We want a wheeled robot that patrols an airfield apron, looks for debris on the ground and helps marshal aircraft. Ground crews at small airports do this on foot now, in all weathers. It needs a screen that crew can read in sunlight and flashing lights to the front and both sides. Its lidar needs a clear view all round from at least 1.2 m up. It also needs a wide-angle camera looking ahead, and it must know its position and its heading even when it stands still.

It should do 2 m/s on the flat, climb 15 degrees, and turn round in a gap 1 m wide. Keep it within 600 mm wide, 700 mm long and 1.6 m high, and under 60 kg so that two people can lift it into a van. Leave 100 mm clear under the belly. It has to run three hours on a charge at about 213 W, and the battery must come out without taking the body apart. It works outdoors, rain included.

Safety matters most. From full speed on the level it must stop within 1 m when somebody hits the stop, and with the power gone it must stay put on that 15 degree slope. A dead robot on a taxiway is a real problem, so one person has to be able to free it and roll it away, even with a flat battery or none. Our tugs have 12 V outlets to ISO 4165, and their tow hooks need a 30 mm eye that takes a 600 N pull. We'll build about ten a year. This is a middle-priced machine: spend where it buys safety or sensing, but I don't want money sunk in tooling. Processes and suppliers are up to you.

**Design reasoning**

**What the slope and the stop ask for**

My mass budget was 47 kg. The parts as drawn come to about 54 kg, so I work the driving and braking cases at that. I take the centre of mass 338 mm up and 156 mm ahead of the rear axle, on a 330 mm wheelbase and 450 mm track.

The 15 degree slope pulls with 54 × 9.81 × sin 15° = 137 N. Two driven wheels with castors would be cheaper. But when the driven rear pair stands uphill it carries only about 130 N, and at a grip of 0.8 that holds 104 N, so the robot slides. A steered axle cannot turn on the spot. So all four wheels are driven and braked, and the robot steers by the speed difference between its sides. Its tyre corners then sweep a circle of at most 806 mm.

Turning like this scrubs the tyres. Each can push 0.8 × 132 = 106 N, of which 0.59 lies along the tread, so a turn on the spot takes 106 × 0.59 × 0.1425 = 8.9 N m per wheel. Climbing needs 137 × 0.1425 / 4 = 4.9 N m. The turn sets the motor: 9 N m rated, 20 N m peak.

**A motor and a brake in each wheel**

A small motor with a planetary gear would be lighter, but it adds gears, grease and noise. Direct drive gets by with moderate loading: 9 N m on a stator of 156 mm diameter and 24 mm length is about 10 kPa of shear in the air gap. At 136 rpm a 285 mm tyre gives 2 m/s. I buy stator and magnet ring as a frameless set and make the hub, cover, carrier and axle around them. Forty of each a year suits turning and milling from bar. The tyres are airless, since debris is what this robot goes looking for.

The brake sits inside the stator, in room that is otherwise empty. Springs close it: 230 N × 4 faces × 0.4 × 33 mm = 12 N m. Any loss of power therefore brakes all four wheels. One axle's pair gives 24 / 0.1425 = 168 N against the slope's 137 N.

Too much braking would tip a tall robot. On the level that takes 530 × 156 / 338 = 245 N at the ground, and on 15 degrees 236 N. The brakes cannot give one axle more than 168 N, and the other axle loses grip as it lifts, so together they stay near 200 N. The drivers hold the sum of each axle's two motor torques to the same 24 N m. On slopes the drivers also cut speed, down to 1 m/s at 15 degrees.

Each wheel turns on two 6203 bearings with the tyre's middle between them. The axle is alloy steel, 42CrMo4, with a 16 mm stub and a 9 mm bore for the motor lead. If the robot rocks on two diagonal wheels, one carries about 265 N at 89 mm from its clamp. At the clamping flat that makes about 70 MPa, and about 160 MPa if the tyre also scrubs sideways at a grip of 0.8. Both are below this steel's yield, at least 650 MPa when quenched and tempered. Fatigue at the flat's sharp shoulders and shocks from bumps are still to be worked out before release, and may ask for a radius there.

**A low base that opens from the rear and below**

Two milled beams cross a folded 3 mm tray, and four M6 screws per wheel clamp the axle's flat. The screws are driven from below through plugged holes, so a wheel comes off with the body on. The axles have no springs. A suspension would need four arms and room beside the battery, and at 2 m/s on paved ground I accept the tyres as the only springs.

The battery is the heaviest bought unit, at 4.9 kg, so it lies low between the motor drivers. It slides in from the rear on to a floating socket, behind a door with four screws. Its 36 V × 20 Ah = 720 Wh last 3.4 hours at 213 W. With the pack out, a hand reaches the motor plugs through windows in the bay.

A vacuum-formed ASA tub keeps water out from below. Its simple tool is affordable at ten a year, and asks for 5 degrees of draft and rounded corners. Nothing is located by it, because its wall varies. The lid above is printed in two equal halves.

**A body that may be a few millimetres out**

Moulded panels would need large tools, and a hand laminate needs moulds and hours. I fold flat facets from 1.5 mm 5052 aluminium, weld them and paint them. I expect such a shell to stray by 2 to 3 mm, so the mast and the shelves must not depend on it. A frame of two rails, four T-slot posts and a 6 mm top plate carries the shelves and the mast. The shell is lowered over it. Shims of 1 mm, nought to six on each post, bring the plate up to the roof as welded. The roof's holes leave 1.3 mm or more of float round the screws, and both these and the lower screw holes are drilled after welding.

Foam tape seals doors, hatch and shell, and metal standoffs set its squeeze: 3.5 to 2.5 mm under the side doors, 7 to 4.5 mm between shell and skirt. Two filtered fans under a rain hood blow down past battery and drivers, and out through a meshed grille at the front.

**Sensors above the hood**

A lidar on the roof would look into the display hood, so a 90 mm square aluminium tube lifts it to the top of the robot, with nothing above it. The camera sits just below. Three strobes face front, left and right. Heading at standstill needs two satellite antennas well apart. A flat bar holds them 414 mm from each other, and a printed plinth raises that bar 25 mm above the hood's ridge. The 15.6 inch display stands upright and leans back 16.5 degrees.

**Leads and the dead robot**

Motor leads run through the axles. Each ends in a 13 mm plug that passes the clamp with its wheel. Power rises through a duct at the front of the base, and the leads of lidar, camera and strobes run inside the mast between split seals at both ends.

The stop button cuts the brake coils and the drivers' enable line, and leaves the computer on. A hold-to-release button opens the brakes from the robot's own battery. An ISO 4165 socket on the hatch does it from a tug, with no battery aboard. Both also open the stop circuit, so the robot rolls but cannot drive. The tow bar sits under the skirt, 273 mm up. A steady pull there tips the robot only at 530 × 156 / 273 = 303 N, and braked wheels start to drag at about 220 N.

**Building it**

Wheels are built first, with a mandrel leading the stator past the magnets. Then come tray into tub, wheels, battery bay, deck and lid, and the wheels can be tested from a bench supply. Skirt, frame and electronics follow, then the shell, mast, plinth and sensors. Doors, hatch and battery come last.

**Check against the brief**

- Width, length, height: met, at 520, 615 and 1,418 mm against 600, 700 and 1,600. Bumpers may add 85 mm to the length at most, front and rear together.
- Mass: about 54 kg as drawn, against 60 kg. It isn't shown until the bumpers are in the sum; to be weighed. For the lift into a van the tow bar gives a hold at the rear, but the front has none yet.
- Speed and climb: met by calculation. The turn on dry concrete takes 8.9 N m on average, but about 9.4 at the rear wheels, which carry more. That is over the 9 N m rating, so long spinning on the spot will overheat those motors. The drivers cut back from 110 °C in the winding; how many turns in a row that allows must be worked out.
- Turning gap: met, 806 mm of 1,000 without bumpers. If they use all 85 mm, their corners sweep at most 2 × √(260² + (307.5 + 85)²) = 942 mm, so the turn is to be checked with them on.
- Belly: met, about 113 mm against 100, under the lowest screw heads.
- Stop within 1 m: 168 N on 54 kg gives 0.64 m, plus 0.1 m for 50 ms of brake delay, so 0.74 m. To be tested, above all in the wet.
- Holding on 15 degrees: met by calculation, 168 N against 137 N.
- Three hours: met on paper, 3.4 h with a new pack. They take 639 Wh, 89 % of its rating, so a pack that age or cold brings below that misses them: a larger pack or a replacement limit must be settled.
- Battery access: met, through the rear door. Release with a flat battery or none: met by design, through the 12 V socket. The brakes close when the plug comes out, so the tug's lead or a jump pack has to travel along. A pack riding on the robot would keep the brakes open if it got away on a slope, so each robot is to come with a 1.5 m lead for the pack, not in the model yet, and whoever pushes must keep the hold-to-release switch in it pressed.
- Tow pull: the 30 mm eye is met, the strength is to be tested. The bar sees about 36 MPa at 600 N, but a robot that is held fast tips at half that pull. That stays open. With the battery out, the eye would have to lie under 482 × 156 / 600 = 125 mm, and the belly needs 100, so a lower eye on the tray is to be worked out. Until then a yellow plate on the skirt's rear wall, just above the eye, tells the crew to lift a caught wheel free before the tug pulls. The joints up to the frame rely on tight screws, so the whole path gets a proof pull.
- Lidar height and view: met, its window starts at 1,354 mm.
- Lights to the front and both sides, camera ahead: fitted as asked.
- Rain, position and heading, finding debris, marshalling aircraft and reading the screen in sun: to be tested.
- Cost: not costed. There is one forming tool.

Some weak spots remain to be solved. With rigid axles, uneven ground unloads a wheel, and the hold of the other three on a wet slope has yet to be calculated. The brakes run on a total gap of 0.2 mm, and if wear widens it too far they will not release. Nobody could then roll the robot away, so the discs must be changed at a wear limit that has yet to be found by test. The hood hides the ground from the camera for about a third of a metre ahead of the tyres. A foot in that strip could be run over, so each front tyre needs a pressure-sensitive bumper ahead of it, in the stop circuit and low enough to meet a shoe. The rear tyres run backward in reverse and in turns on the spot, so they need the same behind them. After every halt the robot must cross that strip slowly enough to stop within the bumper's give; this is to be tested, and so is driving on to a 15 degree ramp. No strobe faces the rear.

**Still open**

The model that follows lacks these changes:

- Bumpers ahead of the front tyres and behind the rear ones, with slow moving off: until then, keeping feet from under the tyres is missed, and this holds up the robot's release. To be worked out are the arms that carry them, their give against the speed, and their height. When a tyre meets a 15 degree ramp, the ramp 42 mm ahead of it, where the bumper ends if front and rear share the 85 mm evenly, is already (142.5 + 42 − 142.5 × tan 7.5°) × tan 15° = 44 mm high, and the bumper must clear that and still meet a shoe.
- Wear limit for the brake discs: needed before release, as it sets the first service.
- A grip at the front for lifting.
- A lower tow eye on the tray, so that a 600 N pull cannot tip a robot that is held fast.
- A larger battery pack, or a limit at which the pack is replaced, so that it still lasts three hours when aged or cold.
- The 1.5 m lead for the jump pack, with its hold-to-release switch.

design.py (build123d, millimetres) builds the pieces and their assembly, and ends with product, the parts list, where each made piece names the folder of its shop programs. Its other words: bodies: what moves as one, the first standing still; joins: how the copies of a body hold; joints: a tree, each at 0 in the pose drawn; rolls: how it runs on the floor; cables: drawn only; order: each copy with the way it comes from, and how far; show: about six seconds of the product at work; along: threaded on before the wire is fixed; yearly: how many are made in a year; spec: the ratings, loads, sizes and flows of such a product; drives: what moves each axis. Part 1 of 4:

FILE: design.py
"""Airfield inspection robot: a skid-steer base on four hub motors, a faceted body with a display, and a sensor mast.
The robot looks toward -y; its own left is +x."""

from functools import cache
from math import cos, radians, sin, tan

from build123d import *


# ---- Standard holes
CLEAR = {3: 3.4, 4: 4.5, 5: 5.5, 6: 6.6}  # ISO 273 medium
CLINCH_HOLE = {3: 4.2, 4: 5.4, 5: 6.4, 6: 8.7}  # self-clinching nuts
STANDOFF_HOLE = {3: 4.2, 4: 7.1}  # self-clinching standoffs
PITCH = {3: 0.5, 4: 0.7, 5: 0.8, 6: 1.0}
BEND_RADIUS = {1.5: 1.5, 2: 2, 3: 4}  # inside, by thickness
LEAD_IN = 0.5
TAPE_W, TAPE_T, SEAL_GAP = 6, 3.5, 2.5  # foam tape under doors and hatch, which stop on standoffs
PIN_D, PIN_L = 3, 8  # ISO 8752 spring pins

# ---- Wheels: z runs outboard from the motor's middle, x is up
TRACK, WHEELBASE = 450, 330
TYRE_D, TYRE_W, CROWN_DROP = 285, 70, 7
GROOVES, GROOVE_W, GROOVE_DEEP, TYRE_LINE_W = 26, 3, 2.5, 1.6
GROOVE_PATH = [(10, -24), (16, 3), (31, 22)]  # across, along the tread
TYRE_Z = 2  # the tyre's middle
AXLE_Z, WHEEL_X = TYRE_D / 2, TRACK / 2 - TYRE_Z
RIM_D, FLANGE_D, RIM_HALF, FLANGE_T = 180, 194, 24, 3
BEAD_D, BEAD_HALF = 176, 25  # stretched on the rim and clamped by the rim ring, which lets it off outboard
RIM_START, RIM_END, MOUTH_Z = TYRE_Z - RIM_HALF, TYRE_Z + RIM_HALF, -30
FACE_Z, COVER_Z = RIM_END + FLANGE_T, MOUTH_Z - FLANGE_T
BOSS_D, HUB_BOSS_Z, COVER_BOSS_Z, COVER_CONE_Z, COVER_CONE_D = 52, 36, -52, -37, 120
SPOKES, SPOKE_W, POCKET_RADII, POCKET_DEEP, POCKET_CORNER = 6, 12, (34, 72), 4, 6
WHEEL_SCREWS, COVER_SCREW_R, RING_SCREW_R, RING_THREAD, RING_BORE, RING_PLAY = 6, 92.5, 86, 8, 156, 0.3
BEARING_BORE, BEARING_OD, BEARING_W, BEARING_RELIEF_D = 17, 40, 12, 31  # 6203-2RS C3
OUTER_BEARING_Z, INNER_BEARING_Z, END_PLAY = 15, -43, 0.2
JOURNAL_PLAY, BORE_TIGHT, SLIP = 0.01, 0.02, 0.06  # the standing inner rings slide on g6, the turning outer rings are tight in N7; spigots
SEAL_OD, SEAL_W = 35, 7  # DIN 3760 17 x 35 x 7, and the hub's end cap
SPIGOT_Z, O_RING_Z, O_GROOVE_W, O_GROOVE_D, O_BORE, O_CORD = -23, -28, 2.65, 166.8, 166, 2  # squeezed 20 %
ROTOR_OD, ROTOR_HALF, IRON_T, MAGNET_T, MAGNETS, CAVITY_D, CAVITY_Z = 170, 13.5, 3.5, 3, 30, 162, 22.5
STATOR_OD, STATOR_BORE, STACK_HALF, SLOTS, TOOTH_W = 156, 100, 12, 27, 6.5  # air gap 0.5; 9 N m are 10 kPa of shear in it
COIL_RADII, COIL_HALF = (55, 73), 17
CLOCK_ANGLE, CLOCK_PROUD = 10.5 * 360 / SLOTS, 2  # a pin in the stator's keyway, under a tooth, sets the Hall timing
CARRIER_BORE, CARRIER_TIGHT, CARRIER_LIP_D, CARRIER_TOP, WEB_TOP = 20, 0.04, 104, 13.5, 0
WINDOWS, WINDOW_R, WINDOW_D = 6, 27, 20
BRAKE_D, BRAKE_BORE, BRAKE_SCREW_R, BRAKE_ANGLES = 92, 44, 41.5, (60, 180, 300)  # it lies inside the stator
BRAKE_BODY_H, ARMATURE_T, PLATE_BORE, PLATE_TS = 10, 2.5, 58, (1, 1, 1.8)  # the armature's raised face, middle plate and end plate
DISCS, DISC_T, DISC_D, DISC_GAP = 2, 2.5, 74, 0.05  # drawn released; 230 N of springs on four faces at R 33, grip 0.4, give 12 N m
DRIVE_AF, DRIVE_CORNER, DRIVE_PLAY = 47, 3, 0.2  # the brake discs float on the hub's hexagon
KEY_W, KEY_L, KEY_FLOOR, KEYWAY_TOP = 5, 10, 7, 12.3  # DIN 6885 A 5 x 5 x 10
KEY_Z = (WEB_TOP - STACK_HALF) / 2
CLIP_D, CLIP_T, CLIP_GROOVE_W = 19, 1.2, 1.5  # DIN 471 20, its groove 0.2 wider than the standard's
AXLE_END, STUB_D, JOURNAL_Z, COLLAR_D, AXLE_BORE = -127, 16, -53, 23, 9  # beyond the stub
FLAT_X, FLAT_PLAY = 7, 0.2  # the flat ends in a shoulder on each side of the axle cap
LEAD_SLOT_W, LEAD_SLOT_Z, MOTOR_LEAD_D, CORES_D = 8, (-29.5, -14), 7.5, 6
MOTOR_PLUG_D, MOTOR_PLUG_L, MOTOR_PLUG_NOSE = 13, 24, (10, 6)  # it passes the clamp and the boot with its wheel
PCB_T = 1.6
HALL_RADII, HALL_SPAN, HALL_SPACER = (22, 79), 56, 10.5
HALL_Z = -STACK_HALF - HALL_SPACER - PCB_T
HALL_SCREW_R, HALL_SCREW_ANGLE, HALL_THREAD, HALL_PLUG_R, NTC_ANGLE = 38.5, 30, 8, 42, 46
LATCH_R, LATCH_H, LATCH_NOTCH = 76, 15, (5, 6)  # the Hall latches stand on long legs in the stator
LATCH_ANGLES = [k * 3 * 360 / SLOTS for k in (-1, 0, 1)]
ENCODER_RADII, ENCODER_T, ENCODER_SEAT = (25, 31), 5, 0.1  # 44 pole pairs of 4 mm pass 0.7 under the sensor: 7040 counts a turn

# ---- Base
CLEARANCE, TUB_W, TUB_L, TUB_H, TUB_WALL = 118, 314, 456, 111, 3  # the formed floor stays up to 2.5 thicker, outward; nothing is located by it
TUB_DRAFT, TUB_CORNER, TUB_FOOT = 5, 16, 9
GRILLE_D, GRILLE_Z, CELL_PITCH, CELL_AF, CELL_CORNER = 82, 55, 13.5, 11, 1.6
MESH_D, MESH_T = 90, 0.4  # behind the grille, its edge
BOOT_HOLE, BOOT_L, RIM_GAP, RIM_SEAL_T = 24, 18, 2, 3
KEY_HOLE, DRAIN, DRAIN_D = 13, (110, 192), 5  # in the floor: plugged holes under the clamp screws, and drains
CREASE_Z = CLEARANCE + TUB_H + RIM_GAP
LID_H, LID_WALL, LID_INSET, NOTCH_W, NOTCH_FLOOR = 40, 2.5, (7, 14), 9, 7
LID_SEAM, LID_RIB, LID_SEAL, LID_TAPE = 0.05, 6, (280, 422), (8, 7)  # the halves are bonded rib to rib; foam under the skirt shuts in ducts and pillars
LID_END_SCREW, LID_SIDE_SCREW = (101, 217), (146, 40)
TRAY_T, TRAY_HALF, TRAY_L, TRAY_Z, TRAY_RETURN = 3, 140, 400, 131, 110  # inside faces
AXLE_WINDOW, AXLE_WINDOW_CORNER = (7, 20, 34), 3  # into the floor, wide, high; it ends between the clamp screws, which carry the wall
DRIVER_WAY, FLOOR_WINDOW, SIDE_WINDOW = 11, (150, 254), (240, 52)
DECK_T, DECK_GAP, DECK_WINDOW = 2, 1, (212, 270)
TUB_SCREW, TUB_STANDOFF = (120, 105), 10
BUS_LEAD, BUS_LEAD_D, BUS_HOLE = (173, 185, 192), 6.5, 12  # the lead that hangs from the skirt into the base's left side; its M8 plug passes the holes
BEAM_L, BEAM_W, BEAM_H, BEAM_FLOOR, BEAM_SCREW_X = 272, 42, 17.5, 3, 22
BEAM_POCKETS, BEAM_POCKET_W, BEAM_CORNER = [(-75, 42), (0, 68), (75, 42)], 30, 8  # middle and length
CAP_X, CAP_L, CAP_W, CAP_T, CAP_SCREW = 118, 35, 42, 15, (10, 14)
DRIVER, DRIVER_PLATE, DRIVER_X, DRIVER_SCREW, DRIVER_PORT_Z = (50, 130, 31), 10, 104, (19, 59), 20
PILLAR_H, PILLAR_AF, PILLAR_YS = 45, 13, (-WHEELBASE / 2, 0, WHEELBASE / 2)
DUCT_Y, DUCT_D = 175, 50  # air ways from body to base; the front one takes the leads too

# ---- Battery: it slides in from the rear, over the beams, on to a fixed socket
BATTERY, BATTERY_PLAY, BATTERY_NOSE_Y, BATTERY_LEAD_IN = (120, 340, 62), 1, -120.5, 6
BATTERY_SHOULDER, BATTERY_END, BATTERY_CHANNEL, BATTERY_GRIP = (13, 6), 14, (15, 6), (64, 36, 22)  # the shoulders stop at the end cap, so it enters one way only
CONTACTS, CONTACTS_Z, DOCK, DOCK_SCREWS = (48, 12, 14), 22, (64, 24, 34), [(-42, 0), (42, 0)]
CONTACT_XS, CONTACT_D, CONTACT_PIN = (-12, 0, 12), 7, (4, 9)  # plus, minus, charge
DOCK_AT = (0, BATTERY_NOSE_Y - DOCK[1] / 2)
BAY_T, BAY_FRONT, BAY_FRONT_HALF, BAY_BAFFLE, BAY_SCREW, BAY_THREAD = 1.5, -196, 56, 66, (42, 179), 10
BAY_WINDOW, BAY_FLOOR_WINDOW, BAY_EAR, BAY_GAP = (240, 40), (64, 230), (25, 22), 0.5
BAY_Z = TRAY_Z + BEAM_H + BAY_T
BAY_OPENING, BAY_OPENING_CORNER, BAY_STANDOFF, BAY_STANDOFF_WAY = (128, 68), 4, 8, 10
BAY_DOOR, BAY_DOOR_T, BAY_DOOR_SCREW, BAY_TAPE_T = (180, 86), 3, (75, 12), 4
PAD, PAD_X, PAD_SQUEEZE = (24, 16, 10), 46, 2.7  # two foam pads on the door press the pack home with about 55 N

# ---- Skirt pan and frame
PAN_Z = CREASE_Z + PILLAR_H
PAN_T, BODY_HALF, BODY_FRONT, BODY_REAR, SKIRT_H = 1.5, 187.5, -290, 235, 84
PAN_RIM_W, CORNER_GAP, DUCT_COLLAR = 28, 0.25, 12  # the corners are welded shut; collars keep water from the ducts
BELT_Z, BELT_GAP = PAN_Z + SKIRT_H, 1  # the shell's skin hangs this far over the pan's rim as a drip edge, and hides the seal
SILL_W, SILL_STANDOFF, BELT_TAPE, BELT_TAPE_INSET = 26, 6, (8, 7), 4.5  # foam tape between sill and pan, squeezed to 4.5 by ten screws
SHELL_SCREWS, TAIL_SCREW = [(169, -225), (169, 0), (169, 205), (60, -269)], (60, 216)  # from below, and through the hatch
SHELL_SCREW_HOLE, SHELL_SCREW_WAY = 5.5, 8.5  # the screws' ways also empty the pan
TAIL_DRAIN, TAIL_DRAIN_D = (60, 224), 7  # two drains between the rails, behind the lid's seal, run out through the tow bar
SPOUT_AT, SPOUT_L = (178, 225), 8  # a drain spout hangs under each rear corner
PROFILE, PROFILE_SLOT, PROFILE_CORE, POST_THREAD = 25, 6.5, 5, 22  # 25 series T-slot
FRAME_X, POST_YS, RAIL_YS, RAIL_T = 122, (-100, 130), (-180, 231), 12
SHIM_T, SHIMS = 1, 3  # nought to six on each post bring the top plate up to the roof of the shell as welded
TOW_T, TOW_SCREW_Y, TOW_EYE, TOW_EYE_D = 6, 224, (0, 262), 30  # under the skirt's rear edge, screwed into both rails
TOW_BAR = [(FRAME_X + PROFILE / 2, 215), (FRAME_X + PROFILE / 2, 234), (40, 244), (18, 290)]
TOWING_PLATE = (160, 60, 1)  # on the skirt's rear wall, above the eye
SHELF_T, SHELF_YS, SHELF_FLANGE, SHELF_SCREW_DROP, SHELF_ZS = 2, (-122, 150), 32, 19, (410, 530)
TOP_T, TOP_WINDOW, TOP_WINDOW_Y = 6, (204, 132), -24

SKIN = 1.5
FLANK_X = BODY_HALF - SKIN
CHEEK_X = FLANK_X - SKIN
NOSE_Y, TAIL_Y = BODY_FRONT + SKIN, BODY_REAR - SKIN
KNEE = (-261, 39)
CHIN_X, CHIN_Y, CHIN_Z, LEAN = 165, -267.5, 120, 16.5
APEX, VALLEY_GAP = (-195, 220), 0.25
WAIST_Y, WAIST_Z, LAP = -135, 312, 20
LEDGE_Z, LEDGE_Y, HOOD_Y = 420, 148, -51.5
BACK_X, BACK_Y = 135, 197
ROOF_HOLE = {4: 6.6, 6: 9}  # the roof floats by 1.3 or more round the screws of plinth and mast, under their seals
SHOULDER_Z, NOTCH_X, NOTCH_Z, RIDGE_Z, RIDGE_Y = 516, 160, 533, 565, -116
DOOR = [(-197, 40), (196, 40), (196, 273), (-85, 273)]
DOOR_T, DOOR_LAP, DOOR_SCREW_INSET = 2, 18, 9
LIGHT_Y, LIGHT_Z, LIGHT_L, LIGHT_H, LIGHT_STUD = -8, 378, 270, 18, 142
HATCH_W, HATCH_H, HATCH_Z, HATCH_T, HATCH_LAP = 280, 250, 160, 2, 18
FAN, FAN_DEEP, FAN_PITCH, FAN_AT, GUARD_T, VENT_W, VENT_PITCH = 80, 25, 71.5, (60, 50), 3, 4, 7  # 80 mm fans
HOOD_HALF, HOOD_DEEP, HOOD_YS, HOOD_GAP = 108, 26, (-8, 92, 104), 0.25  # over the fans' slots, open below: foot, brow and root
SWITCH_AT, SOCKET_AT, RELEASE_AT, STOP_Z, RELEASE_X = (70, -65), (-70, -65), (0, -65), 368, 65
PANEL_HOLE, SOCKET_HOLE, RELEASE_HOLE, RELEASE_DEEP = 22.3, 16.2, 18.2, 30  # IEC 60947 22 mm, GX16, ISO 4165
BEZEL, SCREEN, DISPLAY_DEEP, DISPLAY_GAP = (235, 389), (194, 344), 26, 2
GASKET_T, GASKET_W = 3, 5  # foam tape round the display, squeezed by a third
PANEL_SCREW, VESA = (84, 210), 75  # VESA 75
CRADLE_T, CRADLE_W, CRADLE_FOOT, CRADLE_WINDOW, CRADLE_WINDOW_Y = 2, 200, 222, (164, 130), 118

# ---- Mast and sensors
ROOF_Z = BELT_Z + LEDGE_Z + SKIN
MAST, MAST_WALL, MAST_Y, MAST_TOP = 90, 2, 131, 1249
FOOT, FOOT_BOLT, PLATE_T, MAST_DUCT = (132, 108), (57, 40), 6, 50
GROMMET_WAY, MAST_PLAY, MAST_TAPE_T, WEEP_D, WEEP_Z = MAST_DUCT + 10, 2, 3, 4, 6
CAP_DUCT_Y, CAP_DUCT_D, SEAL_COLLAR = 5, 25, 10  # split seals close the mast at both ends; their holes pass an Ethernet plug
CAMERA_LEAD_D, LIDAR_LEAD_D, LAMP_LEAD_D, LIDAR_LEAD_Y, CAMERA_LEAD_Y, CAMERA_LEAD_FOOT = 4, 5.5, 3, 11, -2, (-8, -14)
MAST_L = MAST_TOP - ROOF_Z - 2 * PLATE_T
PLINTH_H, PLINTH_WALL, PLINTH_ROOF, PLINTH_CORNER = 170, 2.5, 5, 8
PLINTH_TOP, PLINTH_BASE = [(69, -47), (54, 183)], [(100, -45), (87, 194)]
PLINTH_SCREWS, PLINTH_LEAD, ROOF_DUCT, PLINTH_DRAIN = [(84, 55), (78, 160)], (32, 143), (20, 24), (10, 3)
PLINTH_NOTCH, PLINTH_FOOT, PLINTH_WASHER = 10, 18, (9, 1.5)  # each screw stands on a sealing washer, in a notch that drains outward
FOOT_SEAL_D, FOOT_SEAL_T, FOOT_SEAL_SEAT = 13, 3, (14, 2)  # a foam washer under each foot closes the roof's hole, squeezed by a third
LEAD_BOSS_X, LEAD_BOSS_T, LEAD_HOLE, DATA_LEAD_D = -72, 9, 20.4, 7  # a split M20 gland, which closes round the plugged lead
BAR_Z = ROOF_Z + PLINTH_H
BAR_T, BAR_FRONT, BAR_REAR, BAR_ROOT, BAR_TIP_W = 5, -75, 45, 60, 22
ANTENNA_X, ANTENNA_D, ANTENNA_H, SMA_D, SMA_HOLE = 207, 28, 67, 6.35, 6.5  # SMA 1/4-36
ANTENNA_Y = BAR_FRONT + BAR_TIP_W / 2
RTK_W, RTK_H, RTK_FRONT, RTK_CORNER_Y, RTK_REAR = 118, 36, -85, -70, 55
RTK_WINDOW, RTK_PORT_Z, WHIP_Y, COAX_Y, WHIP_H, COAX_PLUG_L = (42, 23), 23, -52, 5, 83, 15
RTK_PORTS = [(1, WHIP_Y), (1, COAX_Y), (-1, COAX_Y)]
RTK_SCREWS = [(x, y) for x in (-40, 40) for y in (-25, 30)]
RTK_SEAT, INSERT_D, INSERT_L = 27, 5, 8  # M4 heat-set inserts
STROBE_W, STROBE_L, STROBE_Z, STROBE_SCREW, STROBE_LEDS, LED_PITCH = 35, 135, 1099, 60, 6, 15.6
STROBE_PAD_T, STROBE_LIFT = 1.5, 1
HEAD_H, HEAD_FOOT, HEAD_FLOOR, HEAD_SCREW = 71, 88, 6, 32
HEAD_BORE, CAMERA_SEAT_Y, CAMERA_SCREW_X = 70, -18, 13
EYE_Z, EYE_D, EYE_Y, DOME_D, CAMERA_D = 38, 74, -68, 52, 40
VENT_YS, VENT_ZS, VENT_FLOOR_X = (-13, 0, 13), (14, 52), 38.5  # the slots are blind
HEAD_DUCT, HEAD_DRAIN, HEAD_PIN_X, HEAD_PIN_SEAT = 32, (5, 2.5), 28, 4
SLEEVE_D, SLEEVE_HOLE, SLEEVE_FLANGE, MOUNT_SLEEVE_L = 5, 5.4, (7, 1), 11  # bonded steel sleeves keep the screws' force off the plastic
LIDAR_D, LIDAR_BASE_H, LIDAR_WINDOW_H, LIDAR_CAP_H = 103, 34, 57, 7
MOUNT_H, MOUNT_BORE, LIDAR_SCREW_R, MOUNT_ANGLES, MOUNT_THREAD = 12, 30, 26, (0, 90, 180), 8
LIDAR_Z = MAST_TOP + HEAD_H

# ---- Electrics on the shelves: middle, size and screw places
UNIT_FOOT = 4
FUSE_AT, FUSE, FUSE_SCREWS = (-80, 92), (30, 76, 26), [(0, -44), (0, 44)]
BUS_AT, BUS, BUS_SCREWS = (0, 60), (84, 44, 28), [(-48, 0), (48, 0)]
CONTACTOR_AT, CONTACTOR, CONTACTOR_SCREWS = (70, 112), (42, 42, 60), [(0, -26), (0, 26)]
PRECHARGE_AT, PRECHARGE, PRECHARGE_SCREWS = (80, 30), (34, 44, 30), [(0, -28), (0, 28)]
CONVERTER_AT, CONVERTER, CONVERTER_SCREWS = (0, -62), (120, 90, 38), [(x, y) for x in (-66, 66) for y in (-35, 35)]
COMPUTER_AT, COMPUTER, COMPUTER_SCREWS = (-25, -55), (150, 120, 70), [(x, y) for x in (-50, 50) for y in (-50, 50)]
NETWORK_AT, NETWORK, NETWORK_SCREWS = (80, -50), (40, 110, 60), [(0, -35), (0, 35)]
BOARD_AT, BOARD, BOARD_LIFT = (0, 100), (190, 80), 6
BOARD_SCREWS = [(x, y) for x in (-70, 70) for y in (-35, 35)] + [(0, 0)]
LOWER_WINDOWS = [(CONVERTER_AT, (110, 84)), ((0, 12), (110, 36)), ((-12, 118), (92, 44))]  # middle and size; air passes under the units
UPPER_WINDOWS = [(COMPUTER_AT, (84, 104)), ((0, 30), (180, 36)), *[((x, BOARD_AT[1]), (50, 76)) for x in (-35, 35)]]
BOARD_PLUGS = {"supply": (53, -31), "computer": (34, -31), "display": (19, -31), "network": (6, -31), "left light": (-12, -31), "right light": (-24, -31),
               "serial": (-44, -31), "right fan": (-52, 31), "stop": (-32, 31), "right strobe": (-12, 31), "front strobe": (0, 31), "left strobe": (12, 31),
               "coil": (32, 31), "left fan": (52, 31), "precharge": (86, 20), "left brakes": (-86, 12), "right brakes": (-86, -12),
               "release socket": (-86, 27), "release button": (87, 0)}

UP, DOWN, LEFT, RIGHT, FRONT, REAR = (0, 0, 1), (0, 0, -1), (1, 0, 0), (-1, 0, 0), (0, -1, 0), (0, 1, 0)
STANDING = (Align.CENTER, Align.CENTER, Align.MIN)
FLIP = Rot(180, 0, 0)


# ======== Modelling helpers
def facing(point, way):
    """A place whose z axis points along way."""
    return Location(Plane(point, z_dir=way))


def polar(radius, angle):
    return radius * cos(radians(angle)), radius * sin(radians(angle))


def four(x, y):
    return [(a * x, b * y) for a in (1, -1) for b in (-1, 1)]


def both_sides(points):
    """An outline that is symmetric about x = 0, from its left half."""
    return [*points, *[(-x, *rest) for x, *rest in reversed(points)]]


def outline(points, corner=0, plane=Plane.XY):
    with BuildSketch(plane) as sketch:
        Polygon(*points, align=None)
        if corner:
            fillet(sketch.vertices(), corner)
    return sketch.sketch


def half_section(*points):
    """Half a turned piece, as (radius, z)."""
    return outline(points, plane=Plane.XZ)


def inset(points, by):
    """The corners of a convex outline, moved in."""
    smaller = offset(outline(points), -by, kind=Kind.INTERSECTION, mode=Mode.PRIVATE).vertices()
    return [tuple(smaller.sort_by_distance((*p, 0))[0])[:2] for p in points]


def blind_holes(d, places, deep):
    """Blind holes down each place's z axis, which end in the drill's point."""
    tool = revolve(half_section((0, 1), (d / 2, 1), (d / 2, -deep), (0, -deep - 0.3 * d)), Axis.Z, mode=Mode.PRIVATE)
    with Locations(*places):
        add(tool, mode=Mode.SUBTRACT)


def holes(d, places, length=16):
    """Through holes along each place's z axis."""
    with Locations(*places):
        Cylinder(d / 2, length, mode=Mode.SUBTRACT)


def tapped(d, places, deep):
    """Blind threads down each place's z axis, with the tap drill running four pitches on."""
    core, end = (d - PITCH[d]) / 2, -deep - 4 * PITCH[d]
    tool = revolve(half_section((0, 1), (d / 2, 1), (d / 2, -deep), (core, -deep), (core, end), (0, end - 0.6 * core)), Axis.Z, mode=Mode.PRIVATE)
    with Locations(*places):
        add(tool, mode=Mode.SUBTRACT)


def folded(t, side, *walls):
    """Sheet metal of thickness t, lying to that side of its first wall. Each further wall is bent from an earlier one along its own first edge."""
    faces = [Face(Wire.make_polygon(wall)) for wall in walls]
    normals = [faces[0].normal_at() * (1 if faces[0].normal_at().dot(Vector(side)) > 0 else -1)]
    trimmed, bends = list(faces), []
    for child, wall in enumerate(walls[1:], 1):
        start, end = Vector(wall[0]), Vector(wall[1])
        along, middle = (end - start).normalized(), (start + end) / 2
        parent = next(k for k in range(child) if faces[k].distance_to(middle) < 1e-4)
        inward = {k: next(u for u in (along.cross(faces[k].normal_at()) * s for s in (1, -1)) if faces[k].is_inside(middle + u * 0.2)) for k in (parent, child)}
        angle, hinge = (-inward[parent]).get_angle(inward[child]), inward[child].cross(inward[parent]).normalized()
        normals.append(normals[parent].rotate(Axis((0, 0, 0), hinge), angle))
        radius = BEND_RADIUS[t] if inward[child].dot(normals[parent]) < 0 else -BEND_RADIUS[t] - t
        setback = abs(radius) * tan(radians(angle / 2))
        for k, u in inward.items():
            a, b = start - along * 40, end + along * 40
            trimmed[k] = trimmed[k].cut(Face(Wire.make_polygon([a - u, b - u, b + u * setback, a + u * setback]))).face()
        bends.append((parent, inward, start, along, setback, radius, hinge, angle))
    solids = [Solid.extrude(face, normal * t) for face, normal in zip(trimmed, normals)]
    for parent, inward, start, along, setback, radius, hinge, angle in bends:
        spans = [[(Vector(v) - start).dot(along) for v in trimmed[k].vertices() if abs((Vector(v) - start).dot(u) - setback) < 1e-4] for k, u in inward.items()]
        a, b = (start + inward[parent] * setback + along * s for s in (max(map(min, spans)), min(map(max, spans))))
        normal = normals[parent]
        solids.append(Solid.revolve(Face(Wire.make_polygon([a, b, b + normal * t, a + normal * t])), angle, Axis(a - normal * radius, hinge)))
    return solids[0].fuse(*solids[1:], tol=1e-4).clean()


def across(*corners):
    """The walls of a profile whose bends all run along y; corners are (x, z, front y, rear y)."""
    return [[(a[0], a[2], a[1]), (a[0], a[3], a[1]), (b[0], b[3], b[1]), (b[0], b[2], b[1])] for a, b in zip(corners, corners[1:])]


# ======== Standard parts
HEADS = {"ISO4762": {3: (5.5, 3), 4: (7, 4), 5: (8.5, 5), 6: (10, 6)}, "ISO7380": {3: (5.7, 1.65), 4: (7.6, 2.2), 5: (9.5, 2.75), 6: (10.5, 3.3)},
         "ISO10642": {3: (6.72, 1.86), 6: (13.44, 3.72)}, "TAPPING": {2.9: (5.5, 2.4)}}


@cache
def make_screw(standard, d, length):
    head, high = HEADS[standard][d]
    top = 0 if standard == "ISO10642" else high
    crown = {"ISO4762": [(d / 2, 0), (head / 2, 0), (head / 2, 0.9 * high), (0.45 * head, high)], "ISO10642": [(d / 2, -high), (head / 2, 0)]}.get(
        standard, [(d / 2, 0), (head / 2, 0), (head / 2, 0.2 * high), (0.4 * head, 0.65 * high), (0.26 * head, high)])
    with BuildPart() as screw:
        revolve(half_section((0, -length), (0.39 * d, -length), (d / 2, 0.11 * d - length), *crown, (0, top)), Axis.Z)
        with BuildSketch(Plane.XY.offset(top)):
            RegularPolygon(d * (0.4 if standard == "ISO4762" else 0.3), 6, major_radius=False)
        extrude(amount=-0.55 * high, mode=Mode.SUBTRACT)
    return screw.part


@cache
def make_ring(bore, outside, high):
    with BuildPart() as ring:
        Cylinder(outside / 2, high, align=STANDING)
        Hole(bore / 2)
    return ring.part


@cache
def make_clinch_nut(d):
    body, high = {3: (6.3, 1.5), 4: (7.9, 2), 5: (8.7, 2), 6: (11, 4)}[d]
    shank = CLINCH_HOLE[d] / 2
    with BuildPart() as nut:
        revolve(half_section((d / 2, -0.9), (shank, -0.9), (shank, 0), (body / 2, 0), (body / 2, high), (d / 2, high)), Axis.Z)
    return nut.part


@cache
def make_nut(d, flats, high):
    with BuildPart() as nut:
        with BuildSketch():
            RegularPolygon(flats / 2, 6, major_radius=False)
            Circle(d / 2, mode=Mode.SUBTRACT)
        extrude(amount=high)
    return nut.part


@cache
def make_insert():
    with BuildPart() as insert:
        Cylinder(INSERT_D / 2, INSERT_L, align=(Align.CENTER, Align.CENTER, Align.MAX))
        Hole(2)
    return insert.part


def make_stud():
    with BuildPart() as stud:
        Cylinder(1.5, 10, align=STANDING)
        chamfer(stud.edges().sort_by(Axis.Z)[-1], 0.35)
    return stud.part


def make_slot_nut():
    """M5, for the 6.5 slot; z = 0 is the profile's face."""
    with BuildPart() as nut:
        extrude(outline(both_sides([(3.1, -0.4), (3.1, -2.2), (6, -2.2), (6, -3.9), (4.2, -5.7)]), plane=Plane.XZ), 8, both=True)
        Hole(2.5)
    return nut.part


def make_pillar():
    with BuildPart() as pillar:
        with BuildSketch():
            RegularPolygon(PILLAR_AF / 2, 6, major_radius=False)
        extrude(amount=PILLAR_H)
        with Locations((0, 0, -12)):
            Cylinder(3, 12, align=STANDING)
        tapped(6, [(0, 0, PILLAR_H)], 18)
    return pillar.part


def make_grommet(hole, t, lead=0, collar=2):
    """Open, or slit and closed round one lead; those have a narrow upper lip, which is pushed through the hole."""
    bore, neck, flange, lip = lead / 2 or hole / 2 - 2, hole / 2, hole / 2 + 2, hole / 2 + (0.7 if lead else 2)
    with BuildPart() as grommet:
        revolve(half_section((bore, -2), (flange, -2), (flange, 0), (neck, 0), (neck, t), (lip, t), (lip, t + collar), (bore, t + collar)), Axis.Z)
    return grommet.part


def make_lead_seal(hole, t, leads, lips=(0.7, 2)):
    """A split plug that grips each lead, (x, y, d), and stands as a collar above the wall."""
    neck, under, over = hole / 2, *[hole / 2 + lip for lip in lips]
    with BuildPart() as seal:
        revolve(half_section((0, -2), (under, -2), (under, 0), (neck, 0), (neck, t), (over, t), (over, t + SEAL_COLLAR), (0, t + SEAL_COLLAR)), Axis.Z)
        for x, y, d in leads:
            holes(d, [(x, y)], 4 * SEAL_COLLAR)
    return seal.part


def make_blanking_plug():
    with BuildPart() as plug:
        revolve(half_section((0, -1.5), (KEY_HOLE / 2 + 2, -1.5), (KEY_HOLE / 2 + 2, 0), (KEY_HOLE / 2, 0), (KEY_HOLE / 2, 4), (KEY_HOLE / 2 - 1, 5), (0, 5)), Axis.Z)
    return plug.part


def make_tape_frame(size, corner, wide, thick):
    """Foam tape, laid round a rectangle of that outside size."""
    with BuildPart() as tape:
        with BuildSketch():
            RectangleRounded(*size, corner)
            RectangleRounded(*[side - 2 * wide for side in size], max(corner - wide, MAST_WALL), mode=Mode.SUBTRACT)
        extrude(amount=thick)
    return tape.part


def make_sleeve(length):
    """z = 0 is the face that it stands on."""
    flange, top = SLEEVE_FLANGE[0] / 2, length + SLEEVE_FLANGE[1]
    with BuildPart() as sleeve:
        revolve(half_section((1.6, 0), (SLEEVE_D / 2, 0), (SLEEVE_D / 2, length), (flange, length), (flange, top), (1.6, top)), Axis.Z)
    return sleeve.part


# ======== Wheel
def tyre_section(under=0):
    """A fine line runs round each shoulder and each side wall."""
    half, top, bead = TYRE_W / 2 - under, TYRE_D / 2 - under, BEAD_D / 2
    lip, shoulder, wall = (FLANGE_D / 2 + 2, RIM_HALF + 4), (half - 6, top - CROWN_DROP), (half, top - 26)
    with BuildSketch(Plane.XZ) as section:
        with BuildLine():
            Polyline((bead, 0), (bead, BEAD_HALF), (FLANGE_D / 2 + 1, BEAD_HALF), lip)
            flank = ThreePointArc(lip, (wall[1] - 8, half - 1.5), wall[::-1])
            side = TangentArc(wall[::-1], shoulder[::-1], tangent=(1, 0))
            crown = TangentArc((top, 0), side @ 1, tangent=(0, 1))
            mirror(about=Plane.XZ)
        make_face()
        if not under:
            with Locations(*[(p.X, way * p.Y) for p in (crown @ 0.8, flank @ 0.7) for way in (1, -1)]):
                Circle(TYRE_LINE_W / 2, mode=Mode.SUBTRACT)
    return section.sketch


def make_tyre():
    with BuildPart() as groove:
        with BuildSketch(Plane((TYRE_D / 2 + 1, 0, 0), x_dir=UP, z_dir=LEFT)):
            with BuildLine():
                path = ThreePointArc(*[(x, -y) for x, y in GROOVE_PATH], mode=Mode.PRIVATE)
            SlotArc(path, GROOVE_W)
        extrude(amount=-24)
        revolve(tyre_section(GROOVE_DEEP), Axis.Z, mode=Mode.SUBTRACT)
    with BuildPart() as tyre:
        revolve(tyre_section(), Axis.Z)
        with PolarLocations(0, GROOVES, start_angle=3):
            add([groove.part, groove.part.rotate(Axis.X, 180)], mode=Mode.SUBTRACT)
    return tyre.part


def hub_pocket():
    with BuildSketch() as pocket:
        Circle(POCKET_RADII[1])
        Circle(POCKET_RADII[0], mode=Mode.SUBTRACT)
        root = SPOKE_W / 2 / sin(radians(180 / SPOKES))
        x, y = polar(RIM_D, 180 / SPOKES)
        Polygon((root, 0), (root + x, -y), (root + x, y), align=None, mode=Mode.INTERSECT)
        fillet(pocket.vertices(), POCKET_CORNER)
    return pocket.sketch


def drive_hexagon(play=0):
    with BuildSketch() as hexagon:
        RegularPolygon((DRIVE_AF + play) / 2, 6, major_radius=False)
        fillet(hexagon.vertices(), DRIVE_CORNER)
    return hexagon.sketch


COVER_HOLES, RING_HOLES = [[polar(radius, 360 / WHEEL_SCREWS * (k + 0.5)) for k in range(WHEEL_SCREWS)] for radius in (COVER_SCREW_R, RING_SCREW_R)]
HALL_HOLES = [polar(HALL_SCREW_R, side * HALL_SCREW_ANGLE) for side in (-1, 1)]
BRAKE_HOLES = [polar(BRAKE_SCREW_R, angle) for angle in BRAKE_ANGLES]
SEAT_R, PILOT_R = (BEARING_OD - BORE_TIGHT) / 2, (RING_BORE - RING_PLAY) / 2
SEAT_END = OUTER_BEARING_Z + BEARING_W
HUB_INSIDE = [(ROTOR_OD / 2 + 1, MOUTH_Z), (ROTOR_OD / 2, MOUTH_Z + 1.7), (ROTOR_OD / 2, ROTOR_HALF),
              (SEAT_R + LEAD_IN, ROTOR_HALF), (SEAT_R, ROTOR_HALF + LEAD_IN), (SEAT_R, SEAT_END), (BEARING_RELIEF_D / 2, SEAT_END)]
HUB_OUTSIDE = [(BOSS_D / 2 - 4, HUB_BOSS_Z), (BOSS_D / 2, FACE_Z), (PILOT_R - LEAD_IN, FACE_Z), (PILOT_R, FACE_Z - LEAD_IN), (PILOT_R, RIM_END), (RIM_D / 2 - 1, RIM_END),
               (RIM_D / 2, RIM_END - 2), (RIM_D / 2, RIM_START), (FLANGE_D / 2, RIM_START)]
HUB_CAP_SEAT = [(SEAL_OD / 2 + LEAD_IN, HUB_BOSS_Z), (SEAL_OD / 2, HUB_BOSS_Z - 1), (SEAL_OD / 2, HUB_BOSS_Z - SEAL_W), (BEARING_RELIEF_D / 2, HUB_BOSS_Z - SEAL_W)]


def make_hub():
    """Open at its centre: a mandrel through the outer bearing and the axle's bore leads the stator past the magnets, and pushes it out again."""
    with BuildPart() as hub:
        revolve(half_section(*HUB_CAP_SEAT[::-1], *HUB_OUTSIDE, (FLANGE_D / 2, MOUTH_Z), *HUB_INSIDE), Axis.Z)
        with BuildSketch(Plane.XY.offset(ROTOR_HALF)):
            Circle(CAVITY_D / 2)
            add(drive_hexagon(), mode=Mode.SUBTRACT)
        extrude(amount=CAVITY_Z - ROTOR_HALF, mode=Mode.SUBTRACT)
        with BuildSketch(Plane.XY.offset(FACE_Z)):
            with PolarLocations(0, SPOKES):
                add(hub_pocket())
        extrude(amount=-POCKET_DEEP, mode=Mode.SUBTRACT)
        holes(4, [(*p, MOUTH_Z) for p in COVER_HOLES], 2 * (RIM_START - MOUTH_Z))
        tapped(4, [(*p, RIM_END) for p in RING_HOLES], RING_THREAD)
    return hub.part


def make_rim_ring():
    with BuildPart() as ring:
        Cylinder(FLANGE_D / 2, FLANGE_T, align=STANDING)
        Hole(RING_BORE / 2)
        holes(CLEAR[4], RING_HOLES)
    return ring.part


def make_hub_cap():
    r = SEAL_OD / 2
    with BuildPart() as cap:
        revolve(half_section((r - 1.5, 0), (r, 0), (r, SEAL_W), (0, SEAL_W), (0, SEAL_W - 1.5), (r - 1.5, SEAL_W - 1.5)), Axis.Z)
    return cap.part


SPIGOT_R, SEAT_MOUTH, SEAL_FLOOR = (ROTOR_OD - SLIP) / 2, INNER_BEARING_Z + BEARING_W, COVER_BOSS_Z + SEAL_W
ENCODER_SEAT_R = ENCODER_RADII[1] + ENCODER_SEAT / 2
COVER_SPIGOT = [(SPIGOT_R - LEAD_IN, SPIGOT_Z), (SPIGOT_R, SPIGOT_Z - LEAD_IN), (SPIGOT_R, MOUTH_Z), (FLANGE_D / 2, MOUTH_Z)]
COVER_INSIDE = [(CAVITY_D / 2, SPIGOT_Z), (CAVITY_D / 2, MOUTH_Z), (ENCODER_SEAT_R, MOUTH_Z), (ENCODER_SEAT_R, SEAT_MOUTH), (SEAT_R + LEAD_IN, SEAT_MOUTH), (SEAT_R, SEAT_MOUTH - LEAD_IN),
                (SEAT_R, INNER_BEARING_Z - END_PLAY), (BEARING_RELIEF_D / 2, INNER_BEARING_Z - END_PLAY)]
COVER_FACE = [(BOSS_D / 2 - 1, COVER_BOSS_Z), (BOSS_D / 2, COVER_BOSS_Z + 1), (BOSS_D / 2, COVER_CONE_Z), (COVER_CONE_D / 2, COVER_Z), (FLANGE_D / 2 - LEAD_IN, COVER_Z),
              (FLANGE_D / 2, COVER_Z + LEAD_IN)]
COVER_SEAL = [(SEAL_OD / 2 + LEAD_IN, COVER_BOSS_Z), (SEAL_OD / 2, COVER_BOSS_Z + 1), (SEAL_OD / 2, SEAL_FLOOR), (BEARING_RELIEF_D / 2, SEAL_FLOOR)]


def make_hub_cover():
    with BuildPart() as cover:
        revolve(half_section(*COVER_SEAL[::-1], *COVER_FACE, *COVER_SPIGOT[::-1], *COVER_INSIDE), Axis.Z)
        add(Pos(0, 0, O_RING_Z) * make_ring(O_GROOVE_D, ROTOR_OD + 1, O_GROOVE_W), mode=Mode.SUBTRACT)
        holes(CLEAR[4], [(*p, COVER_Z) for p in COVER_HOLES])
    return cover.part


FLAT_Z, FLAT_L = CAP_X - WHEEL_X, CAP_L + 2 * FLAT_PLAY
JOURNAL_D, CARRIER_SEAT_D = BEARING_BORE - JOURNAL_PLAY, CARRIER_BORE + CARRIER_TIGHT


def axle_steps(stock=0):
    """From each end to the collar; stock is left on the ground seats."""
    stub, journal, lead, seat = (STUB_D - SLIP) / 2, JOURNAL_D / 2 + stock, (CARRIER_BORE - SLIP) / 2, CARRIER_SEAT_D / 2 + stock
    inboard = [(stub - 1.5, AXLE_END), (stub, AXLE_END + 1.5), (stub, JOURNAL_Z - 1.5), (journal, JOURNAL_Z), (journal, SEAT_MOUTH), (COLLAR_D / 2, SEAT_MOUTH)]
    outboard = [(journal - LEAD_IN, SEAT_END), (journal, SEAT_END - LEAD_IN), (journal, OUTER_BEARING_Z), (lead - 0.3, OUTER_BEARING_Z), (lead, OUTER_BEARING_Z - 0.6),
                (lead, WEB_TOP + CLIP_GROOVE_W), (seat, WEB_TOP), (seat, -STACK_HALF), (COLLAR_D / 2, -STACK_HALF)]
    return inboard, outboard


def key_outline():
    with BuildSketch(Plane.YZ.offset(KEY_FLOOR)) as key:
        with Locations((0, KEY_Z)):
            SlotOverall(KEY_L, KEY_W, rotation=90)
    return key.sketch


def make_axle():
    inboard, outboard = axle_steps()
    with BuildPart() as axle:
        revolve(half_section((AXLE_BORE / 2, AXLE_END), *inboard, *outboard[::-1], (AXLE_BORE / 2, SEAT_END)), Axis.Z)
        add(Pos(0, 0, WEB_TOP) * make_ring(CLIP_D, COLLAR_D, CLIP_GROOVE_W), mode=Mode.SUBTRACT)
        with Locations((FLAT_X, 0, FLAT_Z)):
            Box(STUB_D, STUB_D, FLAT_L, align=(Align.MIN, Align.CENTER, Align.CENTER), mode=Mode.SUBTRACT)
        extrude(key_outline(), KEY_W, mode=Mode.SUBTRACT)
        with BuildSketch(Plane.YZ):
            with Locations((0, sum(LEAD_SLOT_Z) / 2)):
                SlotOverall(LEAD_SLOT_Z[1] - LEAD_SLOT_Z[0], LEAD_SLOT_W, rotation=90)
        extrude(amount=COLLAR_D, mode=Mode.SUBTRACT)
    return axle.part


CARRIER_RIM = [(STATOR_BORE / 2 - 0.8, -STACK_HALF), ((STATOR_BORE - SLIP) / 2, 0.8 - STACK_HALF), ((STATOR_BORE - SLIP) / 2, STACK_HALF), (CARRIER_LIP_D / 2, STACK_HALF)]
CARRIER_CUP = [(BRAKE_D / 2 + LEAD_IN, CARRIER_TOP), (BRAKE_D / 2, CARRIER_TOP - LEAD_IN), (BRAKE_D / 2, WEB_TOP), (CARRIER_BORE / 2, WEB_TOP)]
CARRIER_WINDOWS = [polar(WINDOW_R, 360 / WINDOWS * k) for k in range(WINDOWS)]
CLOCK = facing((*polar(STATOR_BORE / 2, CLOCK_ANGLE), KEY_Z), (*polar(1, CLOCK_ANGLE), 0))


def make_stator_carrier():
    bore = CARRIER_BORE / 2
    with BuildPart() as carrier:
        revolve(half_section((bore, LEAD_IN - STACK_HALF), (bore + LEAD_IN, -STACK_HALF), *CARRIER_RIM, (CARRIER_LIP_D / 2, CARRIER_TOP), *CARRIER_CUP), Axis.Z)
        holes(WINDOW_D, CARRIER_WINDOWS, 30)
        holes(CLEAR[4], BRAKE_HOLES, 30)
        Box(KEYWAY_TOP, KEY_W, 30, align=(Align.MIN, Align.CENTER, Align.CENTER), mode=Mode.SUBTRACT)
        tapped(3, [Pos(*p, -STACK_HALF) * FLIP for p in HALL_HOLES], HALL_THREAD)
        blind_holes(PIN_D, [CLOCK], PIN_L - CLOCK_PROUD)
    return carrier.part


def make_key():
    with BuildPart() as key:
        extrude(key_outline(), KEY_W)
    return key.part


PLATE_ZS = [BRAKE_BODY_H + ARMATURE_T + sum(PLATE_TS[:k]) + k * (DISC_T + 2 * DISC_GAP) for k in range(DISCS + 1)]
DISC_ZS = [z - DISC_GAP - DISC_T for z in PLATE_ZS[1:]]


def make_brake():
    """Coil body, sprung armature, a middle plate that slides on three posts, and the end plate; a disc runs on each side of the middle plate."""
    with BuildPart() as brake:
        add(make_ring(BRAKE_BORE, BRAKE_D - SLIP, BRAKE_BODY_H))
        holes(4, BRAKE_HOLES, 2 * BRAKE_BODY_H)
        add(Pos(0, 0, BRAKE_BODY_H) * make_ring(BRAKE_BORE, BRAKE_D - 1, ARMATURE_T))
        for z, thick in zip(PLATE_ZS, PLATE_TS):
            add(Pos(0, 0, z) * make_ring(PLATE_BORE, BRAKE_D - 1, thick))
        with Locations(*[(*p, PLATE_ZS[0]) for p in BRAKE_HOLES]):
            Cylinder(3, PLATE_ZS[-1] - PLATE_ZS[0], align=STANDING)
    return brake.part


def make_brake_disc():
    with BuildPart() as disc:
        with BuildSketch():
            Circle(DISC_D / 2)
            add(drive_hexagon(DRIVE_PLAY), mode=Mode.SUBTRACT)
        extrude(amount=DISC_T)
        chamfer(disc.faces().sort_by(Axis.Z)[-1].inner_wires()[0].edges(), LEAD_IN)
    return disc.part


def make_motor_plug():
    """z = 0 is the driver's end face."""
    (nose, deep), r = MOTOR_PLUG_NOSE, MOTOR_PLUG_D / 2
    with BuildPart() as plug:
        revolve(half_section((0, -deep), (nose / 2, -deep), (nose / 2, 0), (r, 0), (r, MOTOR_PLUG_L - 8), (MOTOR_LEAD_D / 2 + 0.5, MOTOR_PLUG_L), (0, MOTOR_PLUG_L)), Axis.Z)
    return plug.part


def make_lead_grommet():
    long = LEAD_SLOT_Z[1] - LEAD_SLOT_Z[0]
    with BuildPart() as grommet:
        for x, high, grown, mode in ((COLLAR_D / 2, -6, 0, Mode.ADD), (COLLAR_D / 2, 1, 2, Mode.ADD), (0, COLLAR_D, -1.6, Mode.SUBTRACT)):
            with BuildSketch(Plane.YZ.offset(x)):
                SlotOverall(long + grown, LEAD_SLOT_W + grown, rotation=90)
            extrude(amount=high, mode=mode)
    return grommet.part


def make_lead_bush():
    neck, bore = AXLE_BORE / 2 + 0.2, MOTOR_LEAD_D / 2
    with BuildPart() as bush:
        revolve(half_section((bore, -1.5), (neck + 1.5, -1.5), (neck + 1.5, 0), (neck, 0), (neck, 6), (bore, 6)), Axis.Z)
    return bush.part


def make_circlip():
    with BuildPart() as clip:
        with BuildSketch():
            Circle(12.2)
            with Locations((-11.5, -3.2), (-11.5, 3.2)):
                Circle(2.6)
            Circle(CLIP_D / 2, mode=Mode.SUBTRACT)
            Rectangle(20, 1.6, align=(Align.MAX, Align.CENTER), mode=Mode.SUBTRACT)
        extrude(amount=CLIP_T)
    return clip.part


def make_stator():
    with BuildPart() as stator:
        with BuildSketch():
            Circle(STATOR_OD / 2)
            Circle(STATOR_BORE / 2, mode=Mode.SUBTRACT)
            root, tip = [(r, r * tan(radians(180 / SLOTS)) - TOOTH_W / 2) for r in (COIL_RADII[0] - 0.5, COIL_RADII[1] + 1.5)]
            slot = [root, tip, (tip[0] + 1, 1.2), (STATOR_OD / 2 + 1, 1.2)]
            with PolarLocations(0, SLOTS):
                Polygon(*[(x, -y) for x, y in slot], *slot[::-1], align=None, mode=Mode.SUBTRACT)
            with Locations(*[Location(polar(LATCH_R, angle), angle) for angle in LATCH_ANGLES]):
                Rectangle(*LATCH_NOTCH, mode=Mode.SUBTRACT)
            with Locations(Location(polar(STATOR_BORE / 2, CLOCK_ANGLE), CLOCK_ANGLE)):
                Rectangle(2 * CLOCK_PROUD + 0.6, PIN_D + 0.05, mode=Mode.SUBTRACT)
        extrude(amount=STACK_HALF, both=True)
    return stator.part

def make_winding():
    inner, outer = COIL_RADII
    with BuildPart() as coil:
        for r in (inner, outer - 0.5):
            with BuildSketch(Plane.YZ.offset(r)):
                RectangleRounded(2 * r * tan(radians(180 / SLOTS)) - 0.6, 2 * COIL_HALF, 4)
        loft()
        Box(STATOR_OD, TOOTH_W + 0.3, 2 * STACK_HALF + 0.3, mode=Mode.SUBTRACT)
    with BuildPart() as winding:
        add(Pos(0, 0, STACK_HALF + 2) * make_ring(2 * inner - 2, 2 * inner + 4, 2))
        with PolarLocations(0, SLOTS, start_angle=180 / SLOTS):
            add(coil.part)
    return winding.part


def make_magnet_ring():
    inside = ROTOR_OD / 2 - IRON_T
    with BuildPart() as ring:
        with BuildSketch():
            Circle(inside + 1)
            Circle(inside - MAGNET_T, mode=Mode.SUBTRACT)
            with PolarLocations(inside, MAGNETS):
                Rectangle(10, 1.5, mode=Mode.SUBTRACT)
        extrude(amount=STACK_HALF, both=True)
        add(Pos(0, 0, -ROTOR_HALF) * make_ring(2 * inside, ROTOR_OD - SLIP, 2 * ROTOR_HALF))
    return ring.part


def make_hall_board():
    with BuildPart() as board:
        with BuildSketch() as shape:
            Circle(HALL_RADII[1])
            Circle(HALL_RADII[0], mode=Mode.SUBTRACT)
            Polygon((0, 0), polar(RIM_D, -HALL_SPAN), polar(RIM_D, HALL_SPAN), align=None, mode=Mode.INTERSECT)
            fillet(shape.vertices(), 2)
        extrude(amount=PCB_T)
        holes(3.2, HALL_HOLES)
    return board.part


def make_o_ring():
    with BuildPart() as ring:
        Torus((O_BORE + O_CORD) / 2, O_CORD / 2)
    return ring.part


def make_lip_seal():
    shaft, outside = JOURNAL_D / 2, SEAL_OD / 2
    with BuildPart() as seal:
        revolve(half_section((shaft + 0.6, 0), (outside, 0), (outside, SEAL_W), (outside - 2, SEAL_W), (outside - 2, 2), (shaft + 2.5, 2), (shaft + 2, 6), (shaft, 5), (shaft, 4.5)), Axis.Z)
    return seal.part


def make_axle_boot():
    """z = 0 is the tub's outer face."""
    bore, neck = STUB_D / 2 - 0.5, BOOT_HOLE / 2
    with BuildPart() as boot:
        revolve(half_section((bore, -TUB_WALL - 2), (neck + 1.5, -TUB_WALL - 2), (neck + 1.5, -TUB_WALL - 0.6), (neck, -TUB_WALL - 0.6), (neck, 0.6), (neck + 5, 0.6), (neck + 5, BOOT_L - 5),
                             (neck, BOOT_L - 4), (neck, BOOT_L), (bore, BOOT_L)), Axis.Z)
    return boot.part


# ======== Base
def tub_inset(z):
    return (TUB_H - z) * tan(radians(TUB_DRAFT))


def tub_body(wall=0, beyond=0):
    """The tub's outside, or the room inside that wall, carried on beyond the rim."""
    shrink = 2 * (wall / cos(radians(TUB_DRAFT)) + tub_inset(TUB_H + beyond))
    with BuildPart() as body:
        with BuildSketch(Plane.XY.offset(TUB_H + beyond)):
            RectangleRounded(TUB_W - shrink, TUB_L - shrink, TUB_CORNER + tub_inset(0) / 2 - shrink / 2)
        extrude(amount=wall - TUB_H - beyond, taper=TUB_DRAFT)
        fillet(body.edges().group_by(Axis.Z)[0], TUB_FOOT - wall)
    return body.part


GRILLE = Plane((0, tub_inset(GRILLE_Z) - TUB_L / 2, GRILLE_Z), x_dir=LEFT, z_dir=(0, -cos(radians(TUB_DRAFT)), -sin(radians(TUB_DRAFT))))
BOOT_X = TUB_W / 2 - tub_inset(AXLE_Z - CLEARANCE)
TUB_LEAD = facing((TUB_W / 2 - tub_inset(BUS_LEAD[2] - CLEARANCE), BUS_LEAD[1], BUS_LEAD[2] - CLEARANCE), (-cos(radians(TUB_DRAFT)), 0, sin(radians(TUB_DRAFT))))
BATTERY_MIDDLE = BAY_Z + BATTERY[2] / 2
BAY_MOUTH = Plane((0, TUB_L / 2 - tub_inset(BATTERY_MIDDLE - CLEARANCE), BATTERY_MIDDLE - CLEARANCE), x_dir=RIGHT, z_dir=(0, cos(radians(TUB_DRAFT)), -sin(radians(TUB_DRAFT))))
BAY_DOOR_BOLTS = four(*BAY_DOOR_SCREW)
CAP_HOLES = [(side * CAP_X + x, y) for side in (1, -1) for x, y in four(*CAP_SCREW)]
BEAM_YS = (-WHEELBASE / 2, WHEELBASE / 2)
CAP_BOLTS = [(x, beam + y) for beam in BEAM_YS for x, y in CAP_HOLES]
GRILLE_SECTOR = [(CELL_PITCH * (i + j / 2), CELL_PITCH * j * cos(radians(30))) for i in (1, 2, 3) for j in range(4 - i)]


def grille_cell(centre):
    with BuildSketch() as cell:
        with Locations(centre):
            RegularPolygon(CELL_AF / 2, 6, major_radius=False, rotation=30)
        Circle(GRILLE_D / 2, mode=Mode.INTERSECT)
        offset(amount=-CELL_CORNER)
        offset(amount=CELL_CORNER)
    return cell.sketch


def make_tub():
    with BuildPart() as tub:
        add(tub_body())
        add(tub_body(TUB_WALL, 1), mode=Mode.SUBTRACT)
        with BuildSketch(GRILLE):
            add(grille_cell((0, 0)))
            with PolarLocations(0, 6):
                add([grille_cell(centre) for centre in GRILLE_SECTOR])
        extrude(amount=2 * TUB_WALL, both=True, mode=Mode.SUBTRACT)
        holes(BOOT_HOLE, [facing((x, y, AXLE_Z - CLEARANCE), LEFT) for x, y in four(BOOT_X, WHEELBASE / 2)])
        holes(BUS_HOLE, [TUB_LEAD])
        holes(CLEAR[4], four(*TUB_SCREW))
        holes(KEY_HOLE, CAP_BOLTS)
        holes(DRAIN_D, four(*DRAIN))
        with BuildSketch(BAY_MOUTH):
            RectangleRounded(*BAY_OPENING, BAY_OPENING_CORNER)
            with Locations(*BAY_DOOR_BOLTS):
                Circle(BAY_STANDOFF_WAY / 2)
        extrude(amount=2 * TUB_WALL, both=True, mode=Mode.SUBTRACT)
    return tub.part


def make_grille_mesh():
    """Woven wire, drawn as a plain disc"""
    with BuildPart() as mesh:
        Cylinder(MESH_D / 2, MESH_T, align=STANDING)
    return mesh.part


PILLARS = [(side * FRAME_X, y) for side in (1, -1) for y in PILLAR_YS]
DUCTS = [(0, -DUCT_Y), (0, DUCT_Y)]
LID_SCREWS = [(side * x, y) for x, y in (LID_END_SCREW, LID_SIDE_SCREW) for side in (1, -1)]
DECK_NUTS = LID_SCREWS + [(-x, -y) for x, y in LID_SCREWS]
BEAM_BOLTS, BAY_BOLTS = four(BEAM_SCREW_X, WHEELBASE / 2), four(*BAY_SCREW)
BAY_THREADS = [(side * BAY_SCREW[0], BAY_SCREW[1] - WHEELBASE / 2) for side in (1, -1)]
DOCK_BOLTS = [(x, DOCK_AT[1] + y) for x, y in DOCK_SCREWS]
DRIVER_BOLTS = [(side * DRIVER_X + x, y) for side in (1, -1) for x, y in four(*DRIVER_SCREW)]
TRAY_H = CREASE_Z - DECK_T - TRAY_T - TRAY_Z
TRAY_LEAD = facing((TRAY_HALF, BUS_LEAD[1], BUS_LEAD[2] - TRAY_Z), LEFT)
RIM_CORNER = TUB_CORNER + tub_inset(0) / 2


def lid_body(wall=0):
    with BuildPart() as body:
        for z in (0, LID_H - wall):
            with BuildSketch(Plane.XY.offset(z)):
                RectangleRounded(*[size - 2 * (lean * z / LID_H + wall) for size, lean in zip((TUB_W, TUB_L), LID_INSET)], RIM_CORNER - wall)
        loft()
    return body.part


def make_lid_half():
    notches = [Location((x, y), 90 if y == LID_END_SCREW[1] else 0 if x > 0 else 180) for x, y in LID_SCREWS]
    with BuildPart() as room:
        add(lid_body(LID_WALL))
        with BuildSketch():
            with Locations(*notches):
                SlotCenterPoint((NOTCH_W, 0), (0, 0), NOTCH_W + 2 * LID_WALL)
        extrude(amount=LID_H, mode=Mode.SUBTRACT)
        # The rib along the seam
        Box(TUB_W, 2 * LID_WALL, LID_H, align=STANDING, mode=Mode.SUBTRACT)
        add(lid_body(LID_WALL + LID_RIB) & Box(TUB_W, 2 * LID_WALL, 2 * LID_H, mode=Mode.PRIVATE))
    with BuildPart() as lid:
        add(lid_body())
        add(room.part, mode=Mode.SUBTRACT)
        split(bisect_by=Plane.XZ.offset(-LID_SEAM), keep=Keep.BOTTOM)
        with BuildSketch(Plane.XY.offset(NOTCH_FLOOR)):
            with Locations(*notches):
                SlotCenterPoint((NOTCH_W, 0), (0, 0), NOTCH_W)
        extrude(amount=LID_H, mode=Mode.SUBTRACT)
        holes(CLEAR[4], LID_SCREWS, 3 * NOTCH_FLOOR)
        holes(PILLAR_AF + 4, [(*p, LID_H) for p in PILLARS], LID_H)
        holes(DUCT_D, [(0, DUCT_Y, LID_H)])
    return lid.part


def make_tray(drilled=True):
    ends = (-TRAY_L / 2, TRAY_L / 2)
    side = [(TRAY_HALF, 0, *ends), (TRAY_HALF, TRAY_H, *ends), (TRAY_RETURN, TRAY_H, *ends)]
    other = [(-x, *rest) for x, *rest in side]
    with BuildPart() as window:
        Box(2 * AXLE_WINDOW[0], AXLE_WINDOW[1], 2 * AXLE_WINDOW[2])
        fillet(window.edges(), AXLE_WINDOW_CORNER)
    with BuildPart() as tray:
        add(folded(TRAY_T, DOWN, *across(other[0], *side), *across(*other)))
        with Locations(*four(TRAY_HALF, WHEELBASE / 2)):
            add(window.part, mode=Mode.SUBTRACT)
        with BuildSketch(Plane.YZ):
            with Locations((0, TRAY_H / 2)):
                RectangleRounded(*SIDE_WINDOW, 12)
        extrude(amount=TUB_W, both=True, mode=Mode.SUBTRACT)
        with BuildSketch():
            RectangleRounded(*FLOOR_WINDOW, 12)
        extrude(amount=-TRAY_T, mode=Mode.SUBTRACT)
        holes(CLINCH_HOLE[6], [(*p, TRAY_H) for p in PILLARS])
        holes(DRIVER_WAY, [(x, y, TRAY_H) for x, y in DRIVER_BOLTS if abs(x) > TRAY_RETURN])
        holes(CLINCH_HOLE[5], BEAM_BOLTS)
        holes(STANDOFF_HOLE[4], four(*TUB_SCREW))
        holes(CLINCH_HOLE[3], DRIVER_BOLTS)
        holes(BUS_HOLE, [TRAY_LEAD])
        if drilled:
            holes(CLEAR[6], CAP_BOLTS)
    return tray.part


def make_deck():
    edge = TUB_WALL + DECK_GAP
    with BuildPart() as deck:
        with BuildSketch():
            RectangleRounded(TUB_W - 2 * edge, TUB_L - 2 * edge, TUB_CORNER + 1)
            RectangleRounded(*DECK_WINDOW, 20, mode=Mode.SUBTRACT)
        extrude(amount=DECK_T)
        holes(CLEAR[6], PILLARS)
        holes(CLINCH_HOLE[4], DECK_NUTS)
        holes(DUCT_D, DUCTS)
    return deck.part


SEAT_Z = AXLE_Z - TRAY_Z


def beam_pockets():
    with BuildSketch() as pockets:
        for x, long in BEAM_POCKETS:
            with Locations((x, 0)):
                RectangleRounded(long, BEAM_POCKET_W, BEAM_CORNER)
    return pockets.sketch
